**Hand-over: fixed steady rest for the 105 mm bench lathe**

I visited a dealer who sells bench lathes of 105 mm centre height to model makers and repair shops. Their customers turn long, thin bars that bend away from the tool. They also want to face and drill the free end of a bar that is too long to leave unsupported. They want a fixed steady rest, clamped to the bed, and would take 2,000 a year.

**The bed (given)**
- The spindle axis is 105 mm above the flat way.
- The other way carries a 90 degree prism, 11 mm wide at flat-way level. Its centre is 21.5 mm to one side of the spindle.
- The gap between the ways is 25 mm, central under the spindle. The ways are 7 to 12 mm thick, depending on the lathe.

**What it must do**
- Take bars from 5 to 50 mm in diameter.
- Let a bar of up to 25 mm go in from the side with the rest already clamped.
- Support the bar within 15 mm of one end of the rest, so that short ends can be faced.
- Take up no more than 60 mm of bed length.
- Stand a push of 500 N on any one support point without slipping.
- Run a 30 mm bar at 500 rpm, oiled, without scoring it.
- Set each support by hand to 0.05 mm, then lock it. A spanner for locking is fine.
- Clamp to the bed with one spanner from above, with no hand underneath.
- Live with chips, cutting oil and damp sheds.

**Mass and money**
- 1.7 kg at most, so that it ships packed as a 2 kg parcel.
- Works cost of about 18 euros. The dealer wants to sell it at 45.

**Who makes it**
We are a small maker of machine tool accessories with our own turning, milling, sawing, drilling, painting and assembly. We can buy in pressings, mouldings, iron and light-alloy castings, forgings, headed parts, bearings, heat treatment, plating and standard fasteners.

---

The rest has to do two things. It holds a bar on the spindle axis against 500 N at any one point, and it stays put on the bed while doing so. Three supports at 120 degrees are the fewest that fix a round bar, so I start with one straight up and two below.

**Getting the bar in**

A bar of 25 mm must enter from the side. A hinged ring would allow that and would be stiffer, but it needs a second casting, a hinge pin and a latch. At 18 euros I prefer a plain C, open on the side away from the prism. With a 60 mm bore the mouth is 36 mm wide at its narrowest.

The supports must lie within 15 mm of one end of the rest. Round fingers of 14 mm in radial holes, centred in a 20 mm ring, would reach 17 mm in, and the holes would need three drilling directions. Flat fingers in open channels across the ring's back face lie much closer to the end. All three channels can also be milled in one set-up.

The ring is 104 mm outside and 20 mm thick. The channels are 14 mm wide and 7 mm deep. The top finger is the hard case for the C. The worst section is behind the next channel round, where 22 x 13 mm of iron remains with an 8.4 mm bolt hole through it. It lies 41 x sin 120° = 35.5 mm off the line of the push.

- Bending: 500 x 35.5 = 17.8 N m over 990 mm³, or 18 N/mm².
- Direct pull: about 2.5 N/mm².
- The push acts 10.5 mm behind the middle of the section, which adds about 12 N/mm².

That makes 32 N/mm², and about 35 with the ring's curvature. I like to stay at 25 in grey iron. A ring 5 mm thicker would get there, but it adds 5,650 mm² x 5 mm x 7.2 g/cm³ = 0.2 kg and puts the rest right on its 1.7 kg limit, with nothing left for casting scatter. So I keep 20 mm and cast the frame in ductile iron, as the clamp plate is: it weighs no more and yields only at about 250 N/mm², seven times the 35, but costs more per kilo.

**One bolt, three jobs**

Each finger must be fed finely, guided and locked. The obvious feed is a screw in a tapped lug outside the ring. But a finger that reaches the centre and still fills its channel is 52 mm long. Drawn back for a 50 mm bar, its end is 77 mm from the axis. The lugs would have to stand beyond that, 25 mm off the rim, and be tapped in three directions.

Instead I slot the finger and put the lock bolt through the slot, 41 mm from the axis. The bolt has a tapped cross hole and serves as the feed screw's nut. An M5 x 0.8 screw passes through the finger's outer end, and its shoulder pushes the finger in. Spare thread lies inside the slot. The bolt's head keeps the finger in its channel, and the front nut clamps it.

A round 8 mm shank with a 5 mm cross hole keeps only 13 mm² of steel. So the bolt gets an oval neck, 16 x 8.3 mm, which keeps 41 mm². At 8 N m the nut pulls 8,000 / (0.2 x 8) = 5 kN, or about 123 N/mm² in the neck and 137 in the M8 thread. The neck also keys in the 8.5 mm slot, so the cross thread stays in line with the screw.

The finger is 8 mm thick in a 7 mm channel. It stands 1 mm proud, so the head always bears on the finger and never on the frame. Friction on two faces at 0.1 gives 2 x 0.1 x 5,000 = 1,000 N, twice the push.

For the tips I consider ball-bearing rollers. They need three bearings, pins and forks, and chips get rolled into the work. At 30 mm and 500 rpm the rubbing speed is only 0.8 m/s, so I choose plain oiled brass, and the whole finger can be brass. Speed alone doesn't prove it: at 500 N the tip's 2 mm radius, 7.5 mm long, presses on a 30 mm steel bar with about 950 N/mm², and drawn brass starts to yield under such a line contact at roughly 500. The tip would flatten, so it needs a radius of about 12 mm, which halves the pressure and still reaches a 5 mm bar. Tips bevelled to 120 degrees let all three meet at the centre.

**Holding the bed**

A groove of 90 degrees sits on the prism and fixes the rest sideways. The flat sole rests on the other way. An M10 bolt rises through the gap from a clamp plate under the ways. At 15 N m it pulls 15,000 / (0.2 x 10) = 7.5 kN. The worst sideways push comes from a lower finger: 500 x cos 30° x 105 mm = 45 N m. The clamp resists with 7,500 x 21.5 mm = 161 N m.

The clamp nut needs room without a long foot. If it stood wholly in front of the column, the washer would have to clear the column's fillet, and the rest would come to 59 mm before any spanner room. I open a 32 mm wide window in the column and set the bolt 28 mm from the back face. The nut's rear corner then reaches slightly into the window, and the foot is 44 mm long.

The plate's 23 mm tongue lies in the 25 mm gap, so the plate cannot turn. Two ribs underneath hold the flats of the bolt's head, so one spanner on top is enough. The tongue is 6 mm high and clears the sole by 1 mm on the thinnest ways. On 12 mm ways the 50 mm bolt still ends 1.6 mm beyond the nut.

**Making two thousand**

Milling the frame from solid means a block of 157 x 104 x 44 mm with nearly four fifths of it cut away. At 2,000 a year sand casting is the cheap route. Aluminium would be lighter but would flex about one and a half times as much as even grey iron. Iron it is, parted at the flat back with 1.2 degrees of draft. The window draws with the pattern and needs no core. The sole and groove are milled first and locate the later cuts. Paint goes on the whole frame but the fitting faces.

- **Fingers:** sawn from drawn brass flat 8 mm thick, whose broad faces stay as drawn, then milled and drilled.
- **Adjusting screws:** turned from 10 mm free-cutting bar, with the knurled knob at bar size.
- **Lock bolts:** cold headed, thread rolled, cross drilled and tapped, then hardened.
- **Clamp plate:** cast in ductile iron, because its ledges see about 60 N/mm².
- **Bought:** the M10 T-slot bolt and all nuts and washers.

Assembly starts with the frame on its front. The fingers go into the channels, the lock bolts through fingers and frame, and the screws in from outside. Washers and lock nuts follow. The clamp bolt and plate come up from below, and their washer and nut go on from the front.

**Against the brief**

- **Bars 5 to 50 mm:** met. The tips meet at the centre and draw back to 53 mm.
- **Side entry, 25 mm:** met, 36 mm.
- **Support within 15 mm of one end:** met. The fingers lie 3 to 11 mm from the outermost bolt heads.
- **Bed length 60 mm:** met, about 53 mm over bolt heads and clamp plate, 55 with play.
- **500 N, no slip:** met by calculation, to be tested.
- **500 N, strength of the frame:** met by calculation in ductile iron, with 35 N/mm² against a yield of about 250. Grey iron would reach my own limit of 25 at about 360 N. The 0.5 mm channel root will see more, and needs a test.
- **30 mm at 500 rpm without scoring:** to be tested, once the tips have the larger radius.
- **Setting to 0.05 mm:** that is 22.5 degrees of knob. Whether locking disturbs it is to be tested.
- **One spanner from above:** met, once the plate has been guided into the gap at the end of the bed.
- **Ways 7 to 12 mm:** met at both ends.
- **Chips, oil and damp:** paint, brass and blackened steel. The blackened parts and the frame's bare fitting faces need oil to stay free of rust. Chips can reach the feed screw's thread through the finger's open slot; whether they jam it is to be tested.
- **1.7 kg:** met, about 1.5 kg. The frame is 152 cm³ x 7.2 = 1.1 kg and the rest 0.4 kg.
- **18 euros:** not costed, so still open: castings, lock bolts and machining must be priced at 2,000 a year. The one-piece C, plain brass tips, the lock bolt's three jobs and standard fasteners all serve it. The ductile frame works against it.

Other trade-offs remain. The clamp nut must be kept to 15 N m: the foot already sees about 27 N/mm² at its hole, and the groove's root will see more. An ordinary spanner easily gives 45 N m, which makes 3 x 27 = 81 N/mm² at the hole and 3 x 60 = 180 in the plate's ledges, so the ductile frame's groove and the plate must be tested at that torque. The lock bolt ends flush with its nut, so a little of the nut's thread is unused. The screw only pushes, so a finger is drawn back by hand. The plate is wider than the gap, so the rest goes on from the end of the bed.

Release waits for the tests at the frame's groove, its channel roots and the plate's ledges, for those of slip, scoring, setting and chips, and for the larger tip radius and the costing.

design.py (build123d, millimetres) builds the pieces and their assembly, and ends with product, the parts list, where each made piece names the folder of its shop programs. Its other words: bodies: what moves as one, the first standing still; joints: a tree, each at 0 in the pose drawn; after: joints that move first; holds_by: the pair that keeps a setting, or hand, or load; stops: copies that meet at the end of a range; order: each copy with the way it comes from, and how far; show: about six seconds of the product at work; stands: false if it is held, hung or bolted down; mounted: what a wall, door or bench holds; comes_out: pulls right out; part_of: the larger machine; carries: the load of its use; yearly: how many are made in a year; spec: the ratings, loads, sizes and flows of such a product.

FILE: design.py
"""Fixed steady rest for a bench lathe of 210 swing, lying on its back: the spindle axis is Z, the foot points to -X."""
from math import cos, hypot, isclose, pi, radians, sin, tan

from build123d import *


# Frame
CENTRE_HEIGHT = 105  # of the lathe's spindle above its flat way
RING_D, BORE_D, RING_T = 104, 60, 20
FOOT_W, FOOT_H, FOOT_L = 60, 20, 44
WINDOW_W, WINDOW_H, WINDOW_R = 32, 28.5, 8
HORN, LOWER_HORN, LOWER_HORN_ANGLE = 14, 8, 250  # the ring's end faces: offsets from the axis, direction
DRAFT, FOOT_DRAFT = 1.2, 2.5
SOLE_STOCK = 2.5  # milled off the casting
CAST_R, EDGE_R, CORNER_R = 4, 1.5, 2
BLEND_R = 12  # from the column into the ring
FINGERS = 3
CHANNEL_W, CHANNEL_DEPTH = 14, 7
CHANNEL_R = 0.5  # at the channels' roots
LOCK_R = 41
LOCK_HOLE_D = 8.4  # ISO 273 fine for M8
SPOT_D, SPOT_DEPTH = 17, 0.5  # seats of the lock washers
VEE_Y, VEE_W = 21.5, 11  # 90 degree groove for the bed's prism
RELIEF_W, RELIEF_DEPTH = 4, VEE_W / 2 + 0.2  # round root of the groove
CLAMP_Z = 28
CLAMP_HOLE_D = 11  # ISO 273 medium for M10
SEAT_W, SEAT_R = 22, 5  # flat seat of the clamp washer in the drafted face

# Finger
FINGER_L, FINGER_T = 53, 8
FINGER_W = CHANNEL_W - 0.1
TIP_ANGLE, TIP_R = 120, 2
SLOT_W, SLOT_START = 8.5, 6.5
SLOT_END = 50
SCREW_HOLE_D = 6  # clears the screw however the lock bolt lies in the slot
FINGER_CHAMFER, SLOT_CHAMFER = CHANNEL_R, 0.2

# Adjusting screw, ISO 261 M5
SCREW_D, SCREW_PITCH, SCREW_L = 5, 0.8, 39.5
SCREW_PLAIN = 3  # unthreaded next to the shoulder
NECK_D, NECK_L = 7, 10
KNOB_D, KNOB_L = 10, 15
KNURL_TEETH, KNURL_ROWS, KNURL_DEPTH = 20, 11, 0.3
DIAMOND_L, DIAMOND_W = 2.3, 1.4
SCREW_CHAMFER = 0.6

# Lock bolt, ISO 261 M8
LOCK_D, LOCK_PITCH, LOCK_L = 8, 1.25, 29
LOCK_THREAD_L = 14
LOCK_HEAD_D, LOCK_HEAD_W, LOCK_HEAD_T = 20, 14, 3
OVAL_L, OVAL_W, OVAL_H = 16, SLOT_W - 0.2, FINGER_T - 0.4  # neck that keys it in the slot
LEAD_IN_D = 5.4  # countersinks of the cross thread
HEAD_CHAMFER = 0.5
BOLT_CHAMFER = 1

# Clamp plate: length along the bed, width across it
PLATE_L, PLATE_W, PLATE_T = 42, 38, 6
WAY_GAP, THINNEST_WAY, THICKEST_WAY = 25, 7, 12  # the lathe's ways that it clamps
ROOT_R = 1  # between tongue and ledges
TONGUE_W, TONGUE_H = WAY_GAP - 2 * ROOT_R, 6
RIB_L, RIB_H = 28, 3
PLATE_STOCK = 1.5  # milled off the casting
PLATE_GAP, HEAD_GAP = 4.5, 2.5  # when slack: from the tongue to the sole, and from the bolt's head to the plate

# Clamp bolt: T-slot bolt GB/T 37 M10 x 50
CLAMP_D, CLAMP_PITCH, CLAMP_L = 10, 1.5, 50
CLAMP_THREAD_L = 26
CLAMP_HEAD_D, CLAMP_RIM_H, CLAMP_HEAD_H = 25, 4.8, 7
UNDER_HEAD_R = 0.4
CLAMP_HEAD_W = 18  # flats between the plate's ribs

# ISO 4032 nuts (thread, across flats, height) and ISO 7089 washers (bore, outside, thickness)
LOCK_NUT, CLAMP_NUT = (LOCK_D, 13, 6.8), (CLAMP_D, 16, 8.4)
LOCK_WASHER, CLAMP_WASHER = (8.4, 16, 1.6), (10.5, 20, 2)
NUT_TURNS = (25, 0, 15)  # where the lock nuts come tight

FINGER_ANGLES = [k * 360 // FINGERS for k in range(FINGERS)]
TIP_L = FINGER_W / 2 / tan(radians(TIP_ANGLE / 2))
PLATE_H = PLATE_T + TONGUE_H
RIB_GAP = CLAMP_HEAD_W + 0.5
DOME_H = CLAMP_HEAD_H - CLAMP_RIM_H
DOME_R = (CLAMP_HEAD_D**2 / 4 + DOME_H**2) / (2 * DOME_H)
SOLE_X = -CENTRE_HEIGHT
SEAT_X = SOLE_X + FOOT_H
SLOPE = tan(radians(FOOT_DRAFT))
ON_BASE = (Align.CENTER, Align.CENTER, Align.MIN)
HANGING = (Align.CENTER, Align.CENTER, Align.MAX)
FROM_RIGHT = (Align.MAX, Align.CENTER)


def corners_on(sketch, d):
    """The corners that lie on this circle, from the foot upward."""
    return [v for v in sketch.vertices().sort_by(Axis.X) if isclose(hypot(v.X, v.Y), d / 2) and abs(v.Y) > 1]


def frame_casting():
    """The frame as cast, without gating and washer pads, parted at its flat back, with stock on the sole."""
    toe = (SEAT_X + SPOT_DEPTH, FOOT_L)
    floor_x = toe[0] + FOOT_L * SLOPE
    with BuildSketch() as opening:
        with Locations((0, -HORN)):
            Rectangle(2 * RING_D, RING_D, align=(Align.CENTER, Align.MAX))
        with Locations(Rot(Z=LOWER_HORN_ANGLE) * Pos(0, LOWER_HORN)):
            Rectangle(2 * RING_D, RING_D, align=(Align.CENTER, Align.MIN), mode=Mode.INTERSECT)
    with BuildPart() as casting:
        with BuildSketch() as outline:
            Circle(RING_D / 2)
            Rectangle(CENTRE_HEIGHT + FOOT_H, FOOT_W, align=FROM_RIGHT)
            Circle(BORE_D / 2, mode=Mode.SUBTRACT)
            add(opening, mode=Mode.SUBTRACT)
            with Locations((floor_x + WINDOW_H, 0)):
                RectangleRounded(CENTRE_HEIGHT, WINDOW_W, WINDOW_R, align=FROM_RIGHT, mode=Mode.SUBTRACT)
            fillet(corners_on(outline, BORE_D), CORNER_R)
            fillet(corners_on(outline, RING_D)[2:], CAST_R)
            fillet(corners_on(outline, RING_D)[:2], BLEND_R)
        extrude(amount=FOOT_L)
        draft(casting.faces().filter_by(Plane.XY, reverse=True), Plane.XY, DRAFT)
        with BuildSketch(Plane.XZ) as step:  # ring and column are thinner than the foot
            Polygon((floor_x - RING_T * SLOPE, RING_T), (RING_D, RING_T), (RING_D, FOOT_L), toe, align=None)
            fillet(step.vertices().group_by(Axis.Y)[0].sort_by(Axis.X)[0], CAST_R)
        extrude(amount=RING_D, both=True, mode=Mode.SUBTRACT)
        fronts = casting.faces().filter_by(Plane.XY).sort_by(Axis.Z)[1:]
        fillet(fronts.edges().filter_by(lambda e: e.center().X > SOLE_X - CAST_R), EDGE_R)
        with BuildSketch(Plane.XZ):  # the foot closes the window
            Polygon((SOLE_X - FOOT_H, 0), (floor_x, 0), toe, (SOLE_X - FOOT_H, FOOT_L), align=None)
        extrude(amount=WINDOW_W / 2 + CAST_R, both=True)
        split(bisect_by=Plane((SOLE_X - SOLE_STOCK, 0, FOOT_L), z_dir=(1, 0, -tan(radians(DRAFT)))))
    return casting.part


def make_frame():
    casting = frame_casting()
    with BuildPart() as channel:  # guides a finger
        Box(RING_D / 3, CHANNEL_W, 2 * CHANNEL_DEPTH)
        fillet(channel.edges().filter_by(Axis.X), CHANNEL_R)
    with BuildPart() as frame:
        add(casting)
        split(bisect_by=Plane.YZ.offset(SOLE_X))
        with PolarLocations(LOCK_R, FINGERS):
            add(channel.part, mode=Mode.SUBTRACT)
        with Locations(Plane.XY.offset(RING_T)), PolarLocations(LOCK_R, FINGERS):
            CounterBoreHole(LOCK_HOLE_D / 2, SPOT_D / 2, SPOT_DEPTH)
        with BuildSketch():  # V-groove and its relief
            with Locations((SOLE_X, VEE_Y)):
                RegularPolygon(VEE_W / 2, 4)
                SlotOverall(2 * RELIEF_DEPTH, RELIEF_W)
        extrude(amount=FOOT_L, mode=Mode.SUBTRACT)
        with BuildSketch(Plane.XY.offset(CLAMP_Z - SEAT_W / 2)):  # seat of the clamp washer
            with Locations((SEAT_X + SEAT_R, 0)):
                SlotCenterToCenter(SEAT_W, 2 * SEAT_R, rotation=90)
        extrude(amount=FOOT_L, mode=Mode.SUBTRACT)
        with BuildSketch(Plane.YZ.offset(SOLE_X)):
            with Locations((0, CLAMP_Z)):
                Circle(CLAMP_HOLE_D / 2)
        extrude(amount=FOOT_H, mode=Mode.SUBTRACT)
    return frame.part


def make_finger():
    """The bevels meet at the origin, which lies on the spindle axis when the finger is right in."""
    half = FINGER_W / 2
    with BuildPart() as finger:
        with BuildSketch() as outline:
            Polygon((0, 0), (TIP_L, -half), (FINGER_L, -half), (FINGER_L, half), (TIP_L, half), align=None)
            fillet(outline.vertices().sort_by(Axis.X)[0], TIP_R)
            with Locations(((SLOT_START + SLOT_END) / 2, 0)):
                SlotOverall(SLOT_END - SLOT_START, SLOT_W, mode=Mode.SUBTRACT)
        extrude(amount=FINGER_T)
        chamfer(finger.faces().sort_by(Axis.Z)[-1].outer_wire().edges(), FINGER_CHAMFER)
        chamfer(finger.faces().sort_by(Axis.Z)[-1].inner_wires().edges(), SLOT_CHAMFER)
        with Locations(Plane.YZ.offset(FINGER_L)), Locations((0, FINGER_T / 2)):
            Hole(SCREW_HOLE_D / 2, FINGER_L - SLOT_END + SLOT_W / 2)
    return finger.part


def make_adjusting_screw():
    """The shoulder that pushes the finger is at z = 0."""
    root = KNOB_D / 2 - KNURL_DEPTH
    foot = root * cos(pi / KNURL_TEETH)
    row = (KNOB_L - SCREW_CHAMFER) / (KNURL_ROWS + 1)
    with BuildPart() as diamond:  # one tooth of the knurl
        with BuildSketch():
            Polygon((DIAMOND_L / 2, 0), (0, DIAMOND_W / 2), (-DIAMOND_L / 2, 0), (0, -DIAMOND_W / 2))
        extrude(amount=KNOB_D / 2 - foot, taper=45)
    with BuildPart() as screw:
        with Locations((0, 0, NECK_L)):
            Cylinder(root, KNOB_L, align=ON_BASE)
        chamfer(screw.edges().filter_by(GeomType.CIRCLE), SCREW_CHAMFER - KNURL_DEPTH)
        Cylinder(NECK_D / 2, NECK_L, align=ON_BASE)
        Cylinder(SCREW_D / 2, SCREW_L, align=HANGING)
        chamfer(screw.edges().sort_by(Axis.Z)[0], SCREW_CHAMFER)
        tooth = Location((foot, 0, NECK_L + SCREW_CHAMFER / 2 + row), (0, 90, 0)) * diamond.part
        add([Location((0, 0, k * row), (j + k / 2) * 360 / KNURL_TEETH) * tooth
             for k in range(KNURL_ROWS) for j in range(KNURL_TEETH)], clean=False)
    return screw.part


def make_lock_bolt():
    """Clamps the finger under its head, and is the nut of the adjusting screw."""
    with BuildPart() as bolt:
        Cylinder(LOCK_HEAD_D / 2, LOCK_HEAD_T, align=HANGING)
        chamfer(bolt.edges().sort_by(Axis.Z)[0], HEAD_CHAMFER)
        Box(LOCK_HEAD_D, LOCK_HEAD_W, LOCK_HEAD_T, align=HANGING, mode=Mode.INTERSECT)
        with BuildSketch():
            SlotOverall(OVAL_L, OVAL_W)
        extrude(amount=OVAL_H)
        Cylinder(LOCK_D / 2, LOCK_L, align=ON_BASE)
        chamfer(bolt.edges().sort_by(Axis.Z)[-1], BOLT_CHAMFER)
        with PolarLocations(OVAL_L / 2, 2), Locations(Location((0, 0, FINGER_T / 2), (0, 90, 0))):
            CounterSinkHole(SCREW_D / 2, LEAD_IN_D / 2, OVAL_L / 2, 90)
    return bolt.part


def plate_casting():
    """The clamp plate as cast, parted at its underside, with stock on the ledges and the tongue's sides."""
    with BuildPart() as casting:
        for width, height in ((PLATE_W, PLATE_T + PLATE_STOCK), (TONGUE_W + 2 * PLATE_STOCK, PLATE_H), (RIB_L, -RIB_H)):
            with BuildSketch():
                Rectangle(width, PLATE_L)
            extrude(amount=height, taper=DRAFT)
        along_bed = casting.edges().filter_by(Axis.Y).filter_by(lambda e: e.is_interior or e.center().Z < -1)
        fillet(along_bed, EDGE_R)
        fillet(casting.edges().filter_by(Axis.Z, tolerance=2 * DRAFT).group_by(lambda e: abs(e.center().X))[-1], CORNER_R)
    return casting.part


def make_clamp_plate():
    casting = plate_casting()
    with BuildPart() as plate:
        add(casting)
        with BuildSketch(Plane.XZ):  # ledges that bear under the ways
            with Locations((TONGUE_W / 2, PLATE_T)):
                RectangleRounded(PLATE_W, PLATE_H, ROOT_R, align=Align.MIN)
            mirror(about=Plane.YZ)
        extrude(amount=PLATE_L, both=True, mode=Mode.SUBTRACT)
        Box(PLATE_W, RIB_GAP, RIB_H, align=HANGING, mode=Mode.SUBTRACT)  # keys the bolt's head
        Hole(CLAMP_HOLE_D / 2)
    return plate.part


def make_clamp_bolt():
    with BuildPart() as bolt:
        with BuildSketch(Plane.XZ):
            with BuildLine():
                rim = Polyline((0, -CLAMP_HEAD_H), (0, 0), (CLAMP_HEAD_D / 2, 0), (CLAMP_HEAD_D / 2, -CLAMP_RIM_H))
                RadiusArc(rim @ 1, rim @ 0, DOME_R)
            make_face()
        revolve()
        Box(CLAMP_HEAD_D + 1, CLAMP_HEAD_W, CLAMP_L, mode=Mode.INTERSECT)
        Cylinder(CLAMP_D / 2, CLAMP_L, align=ON_BASE)
        chamfer(bolt.edges().sort_by(Axis.Z)[-1], BOLT_CHAMFER)
        fillet(bolt.edges().filter_by(GeomType.CIRCLE).sort_by_distance((0, 0, 0))[0], UNDER_HEAD_R)
    return bolt.part


def make_nut(thread, flats, height):
    with BuildPart() as nut:
        with BuildSketch(Plane.XZ):  # 30 degree chamfers, countersunk at both ends
            Polygon((thread / 2, 0), (flats / 2, 0), (flats / 2 + height / 2 * tan(radians(60)), height / 2),
                    (flats / 2, height), (thread / 2, height), align=None)
            chamfer(vertices().group_by(Axis.X)[0], thread / 16)
        revolve()
        with BuildSketch():
            RegularPolygon(flats / 2, 6, major_radius=False)
        extrude(amount=height, mode=Mode.INTERSECT)
    return nut.part


def make_washer(bore, outside, thickness):
    with BuildPart() as washer:
        Cylinder(outside / 2, thickness, align=ON_BASE)
        Hole(bore / 2)
    return washer.part


# Heights above the crowns of the lock bolts' heads; the fingers stand proud of the frame's back
FINGER_Z = LOCK_HEAD_T
SCREW_Z = FINGER_Z + FINGER_T / 2
BACK_Z = FINGER_Z + FINGER_T - CHANNEL_DEPTH
WASHER_Z = BACK_Z + RING_T - SPOT_DEPTH
NUT_Z = WASHER_Z + LOCK_WASHER[2]

if __name__ == "__main__":
    finger, screw, lock_bolt = make_finger(), make_adjusting_screw(), make_lock_bolt()
    lock_washer, lock_nut = make_washer(*LOCK_WASHER), make_nut(*LOCK_NUT)
    arms = [Rot(Z=angle) for angle in FINGER_ANGLES]
    on_sole = Location((SOLE_X, 0, BACK_Z + CLAMP_Z), (0, 90, 0))
    under_plate = on_sole * Pos(Z=-PLATE_GAP - PLATE_H)
    assembly = Compound(children=[
        Location((0, 0, BACK_Z)) * make_frame(),  # Frame-1
        *[arm * Pos(Z=FINGER_Z) * finger for arm in arms],  # Finger
        *[arm * Pos(LOCK_R, 0, FINGER_Z) * lock_bolt for arm in arms],  # Lock bolt
        *[arm * Location((FINGER_L, 0, SCREW_Z), (0, 90, 0)) * screw for arm in arms],  # Adjusting screw
        *[arm * Pos(LOCK_R, 0, WASHER_Z) * lock_washer for arm in arms],  # Lock washer
        *[arm * Location((LOCK_R, 0, NUT_Z), turn) * lock_nut for arm, turn in zip(arms, NUT_TURNS)],  # Lock nut
        under_plate * make_clamp_plate(),  # Clamp plate-1
        under_plate * Pos(Z=-HEAD_GAP) * make_clamp_bolt(),  # Clamp bolt-1
        on_sole * Pos(Z=FOOT_H) * make_washer(*CLAMP_WASHER),  # Clamp washer-1
        on_sole * Pos(Z=FOOT_H + CLAMP_WASHER[2]) * make_nut(*CLAMP_NUT),  # Clamp nut-1
    ])


def radial(angle, r=1, z=0):
    return [r * cos(radians(angle)), r * sin(radians(angle)), z]


def thread(male, d, pitch, start, end):
    return {"male": male, "d": d, "pitch": pitch, "from": start, "to": end}


def all_three(joint, value):
    return {f"{joint} {n}": value for n, _ in ARMS}


ARMS = list(enumerate(FINGER_ANGLES, 1))
STROKE = LOCK_R - OVAL_L / 2 - SLOT_START
SCREW_OUT = LOCK_R + OVAL_L / 2 - (FINGER_L - SCREW_L) + SCREW_PITCH
CLAMP_SLACK = PLATE_GAP + HEAD_GAP
CLAMP_OUT = CLAMP_L - PLATE_H - CLAMP_SLACK - FOOT_H - CLAMP_WASHER[2]
FEED = SCREW_PITCH / 360
CAPACITY, CUTTING_FORCE = 50, 500  # largest work diameter; newtons on one finger
LOCK_TORQUE, CLAMP_TORQUE = 8, 15  # newton metres on the nuts
WORK_D = 20  # a usual bar
SLACK = 90  # a quarter turn frees a lock nut
CLAMP_AT = [SOLE_X, 0, BACK_Z + CLAMP_Z]

product = {
    "name": "Lathe fixed steady rest",
    "yearly": 2000,
    "pieces": {
        "Frame": {"folder": "frame", "material": "ductile iron", "finish": "#4b545e paint"},
        "Finger": {"folder": "finger", "material": "brass C360", "finish": "brass"},
        "Adjusting screw": {"folder": "adjusting_screw", "material": "free-cutting steel 11SMnPb30", "finish": "blackened steel",
                            "threads": [thread(True, SCREW_D, SCREW_PITCH, [0, 0, -SCREW_L], [0, 0, -SCREW_PLAIN])]},
        "Lock bolt": {"folder": "lock_bolt", "material": "bolt steel 23MnB4", "finish": "blackened steel",
                      "threads": [thread(True, LOCK_D, LOCK_PITCH, [0, 0, LOCK_L], [0, 0, LOCK_L - LOCK_THREAD_L]),
                                  thread(False, SCREW_D, SCREW_PITCH, [OVAL_L / 2, 0, FINGER_T / 2], [-OVAL_L / 2, 0, FINGER_T / 2])]},
        "Clamp plate": {"folder": "clamp_plate", "material": "ductile iron", "finish": "blackened steel"},
        "Clamp bolt": {"bought": "T-slot bolt GB/T 37 M10x50, class 8.8", "material": "steel", "finish": "blackened steel",
                       "threads": [thread(True, CLAMP_D, CLAMP_PITCH, [0, 0, CLAMP_L], [0, 0, CLAMP_L - CLAMP_THREAD_L])]},
        "Lock washer": {"bought": "ISO7089 M8", "finish": "blackened steel"},
        "Lock nut": {"bought": "ISO4032 M8", "finish": "blackened steel"},
        "Clamp washer": {"bought": "ISO7089 M10", "finish": "blackened steel"},
        "Clamp nut": {"bought": "ISO4032 M10", "finish": "blackened steel"},
    },
    "part_of": f"bench lathe, centre height {CENTRE_HEIGHT}",
    "stands": False,
    "mounted": ["Frame-1"],
    "bodies": {
        "frame": ["Frame-1"],  # with lock bolts and washers, which float a few tenths when slack
        **{f"finger {n}": [f"Finger-{n}"] for n, _ in ARMS},
        **{f"knob {n}": [f"Adjusting screw-{n}"] for n, _ in ARMS},
        **{f"lock {n}": [f"Lock nut-{n}"] for n, _ in ARMS},
        "clamp": ["Clamp bolt-1"],
        "plate": ["Clamp plate-1"],
        "clamp nut": ["Clamp nut-1"],
    },
    "joints": [
        *[{"name": f"lock {n}", "type": "screw", "on": "frame", "moves": f"lock {n}", "at": radial(a, LOCK_R, NUT_Z),
           "axis": [0, 0, 1], "pitch": LOCK_PITCH, "range": [0, 360 * LOCK_NUT[2] / LOCK_PITCH], "comes_out": True} for n, a in ARMS],
        *[{"name": f"knob {n}", "type": "screw", "on": "frame", "moves": f"knob {n}", "at": radial(a, LOCK_R, SCREW_Z),
           "axis": radial(a), "pitch": SCREW_PITCH, "range": [0, SCREW_OUT / FEED], "comes_out": True,
           "after": {f"lock {n}": SLACK}} for n, a in ARMS],
        # with the other two drawn back, a finger can go 1 past the centre
        *[{"name": f"finger {n}", "type": "slide", "on": "frame", "moves": f"finger {n}", "at": radial(a, LOCK_R, SCREW_Z),
           "axis": radial(a), "range": [0, STROKE], "after": {f"lock {n}": SLACK, f"knob {n}": STROKE / FEED},
           "holds_by": [f"Lock bolt-{n}", f"Finger-{n}"]} for n, a in ARMS],
        # ranges with the nut as drawn: bolt and plate drop further as it is backed off
        {"name": "clamp", "type": "turn-slide", "on": "frame", "moves": "clamp", "at": CLAMP_AT, "axis": [1, 0, 0],
         "range": [0, CLAMP_SLACK], "after": {"plate": -HEAD_GAP}},
        {"name": "plate", "type": "slide", "on": "clamp", "moves": "plate", "at": CLAMP_AT, "axis": [1, 0, 0], "range": [-HEAD_GAP, PLATE_GAP]},
        {"name": "clamp nut", "type": "screw", "on": "clamp", "moves": "clamp nut", "at": CLAMP_AT, "axis": [1, 0, 0],
         "pitch": CLAMP_PITCH, "range": [-360 * CLAMP_SLACK / CLAMP_PITCH, 360 * CLAMP_OUT / CLAMP_PITCH],
         "comes_out": True, "after": {"plate": -HEAD_GAP, "clamp.slide": CLAMP_SLACK}},
    ],
    "stops": [
        *[{"joint": f"finger {n}", "at": 0, "between": [f"Finger-{n}", f"Finger-{n % FINGERS + 1}"]} for n, _ in ARMS],
        *[{"joint": f"finger {n}", "at": STROKE, "between": [f"Finger-{n}", f"Lock bolt-{n}"]} for n, _ in ARMS],
        *[{"joint": f"lock {n}", "at": 0, "between": [f"Lock nut-{n}", f"Lock washer-{n}"]} for n, _ in ARMS],
        {"joint": "plate", "at": -HEAD_GAP, "between": ["Clamp plate-1", "Clamp bolt-1"]},
        {"joint": "plate", "at": PLATE_GAP, "between": ["Clamp plate-1", "Frame-1"]},
        {"joint": "clamp.slide", "at": 0, "between": ["Clamp nut-1", "Clamp washer-1"]},
        {"joint": "clamp.slide", "at": CLAMP_SLACK, "between": ["Clamp plate-1", "Frame-1"]},
    ],
    "order": [  # screws and nuts are turned along these straight moves
        {"put": ["Frame-1"]},
        *[{"put": [f"Finger-{n}"], "from": [0, 0, -1], "travel": 15} for n, _ in ARMS],
        {"put": [f"Lock bolt-{n}" for n, _ in ARMS], "from": [0, 0, -1], "travel": 35},
        *[{"put": [f"Adjusting screw-{n}"], "from": radial(a), "travel": 45} for n, a in ARMS],
        {"put": [f"Lock washer-{n}" for n, _ in ARMS], "from": [0, 0, 1], "travel": 15},
        {"put": [f"Lock nut-{n}" for n, _ in ARMS], "from": [0, 0, 1], "travel": 15},
        {"group": "clamp", "steps": [{"put": ["Clamp bolt-1"]}, {"put": ["Clamp plate-1"], "from": [1, 0, 0], "travel": 55}]},
        {"put": ["@clamp"], "from": [-1, 0, 0], "travel": 40},
        {"put": ["Clamp washer-1"], "path": [[14, 0, 0], [0, 0, 30]]},
        {"put": ["Clamp nut-1"], "path": [[12, 0, 0], [0, 0, 30]]},
    ],
    "carries": [{"on": [f"Finger-{n}"], "newtons": CUTTING_FORCE, "way": radial(a)} for n, a in ARMS],
    "spec": {
        "size": [209, 140, 51],
        "grams": 1470,
        "mates": [["Frame-1", f"lathe bed prism 90 degrees, centre height {CENTRE_HEIGHT}"],
                  ["Clamp plate-1", f"gap between the ways {WAY_GAP}, ways {THINNEST_WAY} to {THICKEST_WAY} thick"]],
        # the knob drives this stroke inward only; the finger goes back by hand
        "work": [{"drive": "knob 1", "by": "finger", "out": "finger 1", "travel": CAPACITY / 2, "newtons": 40}],
        "loads": [{"on": "Finger-1", "newtons": CUTTING_FORCE, "way": [1, 0, 0], "at": [TIP_R, 0, SCREW_Z]},
                  # tightening torques: each force closes through its own bolt, not against the work
                  {"joint": "lock 1", "newton_metres": LOCK_TORQUE}, {"joint": "clamp nut", "newton_metres": CLAMP_TORQUE}],
    },
    "show": [
        {"move": {"clamp.turn": 90, "plate": -HEAD_GAP}, "seconds": 0.8},
        {"move": {"clamp nut": -720, "clamp.slide": 2 * CLAMP_PITCH, **all_three("lock", SLACK)}, "seconds": 1},
        {"move": all_three("knob", CAPACITY / 2 / FEED), "seconds": 1.5},
        {"move": all_three("finger", CAPACITY / 2), "seconds": 0.7},  # pushed back by hand
        {"move": all_three("knob", WORK_D / 2 / FEED) | all_three("finger", WORK_D / 2), "seconds": 1.5},
        {"move": all_three("lock", 0), "seconds": 0.5},
    ],
}
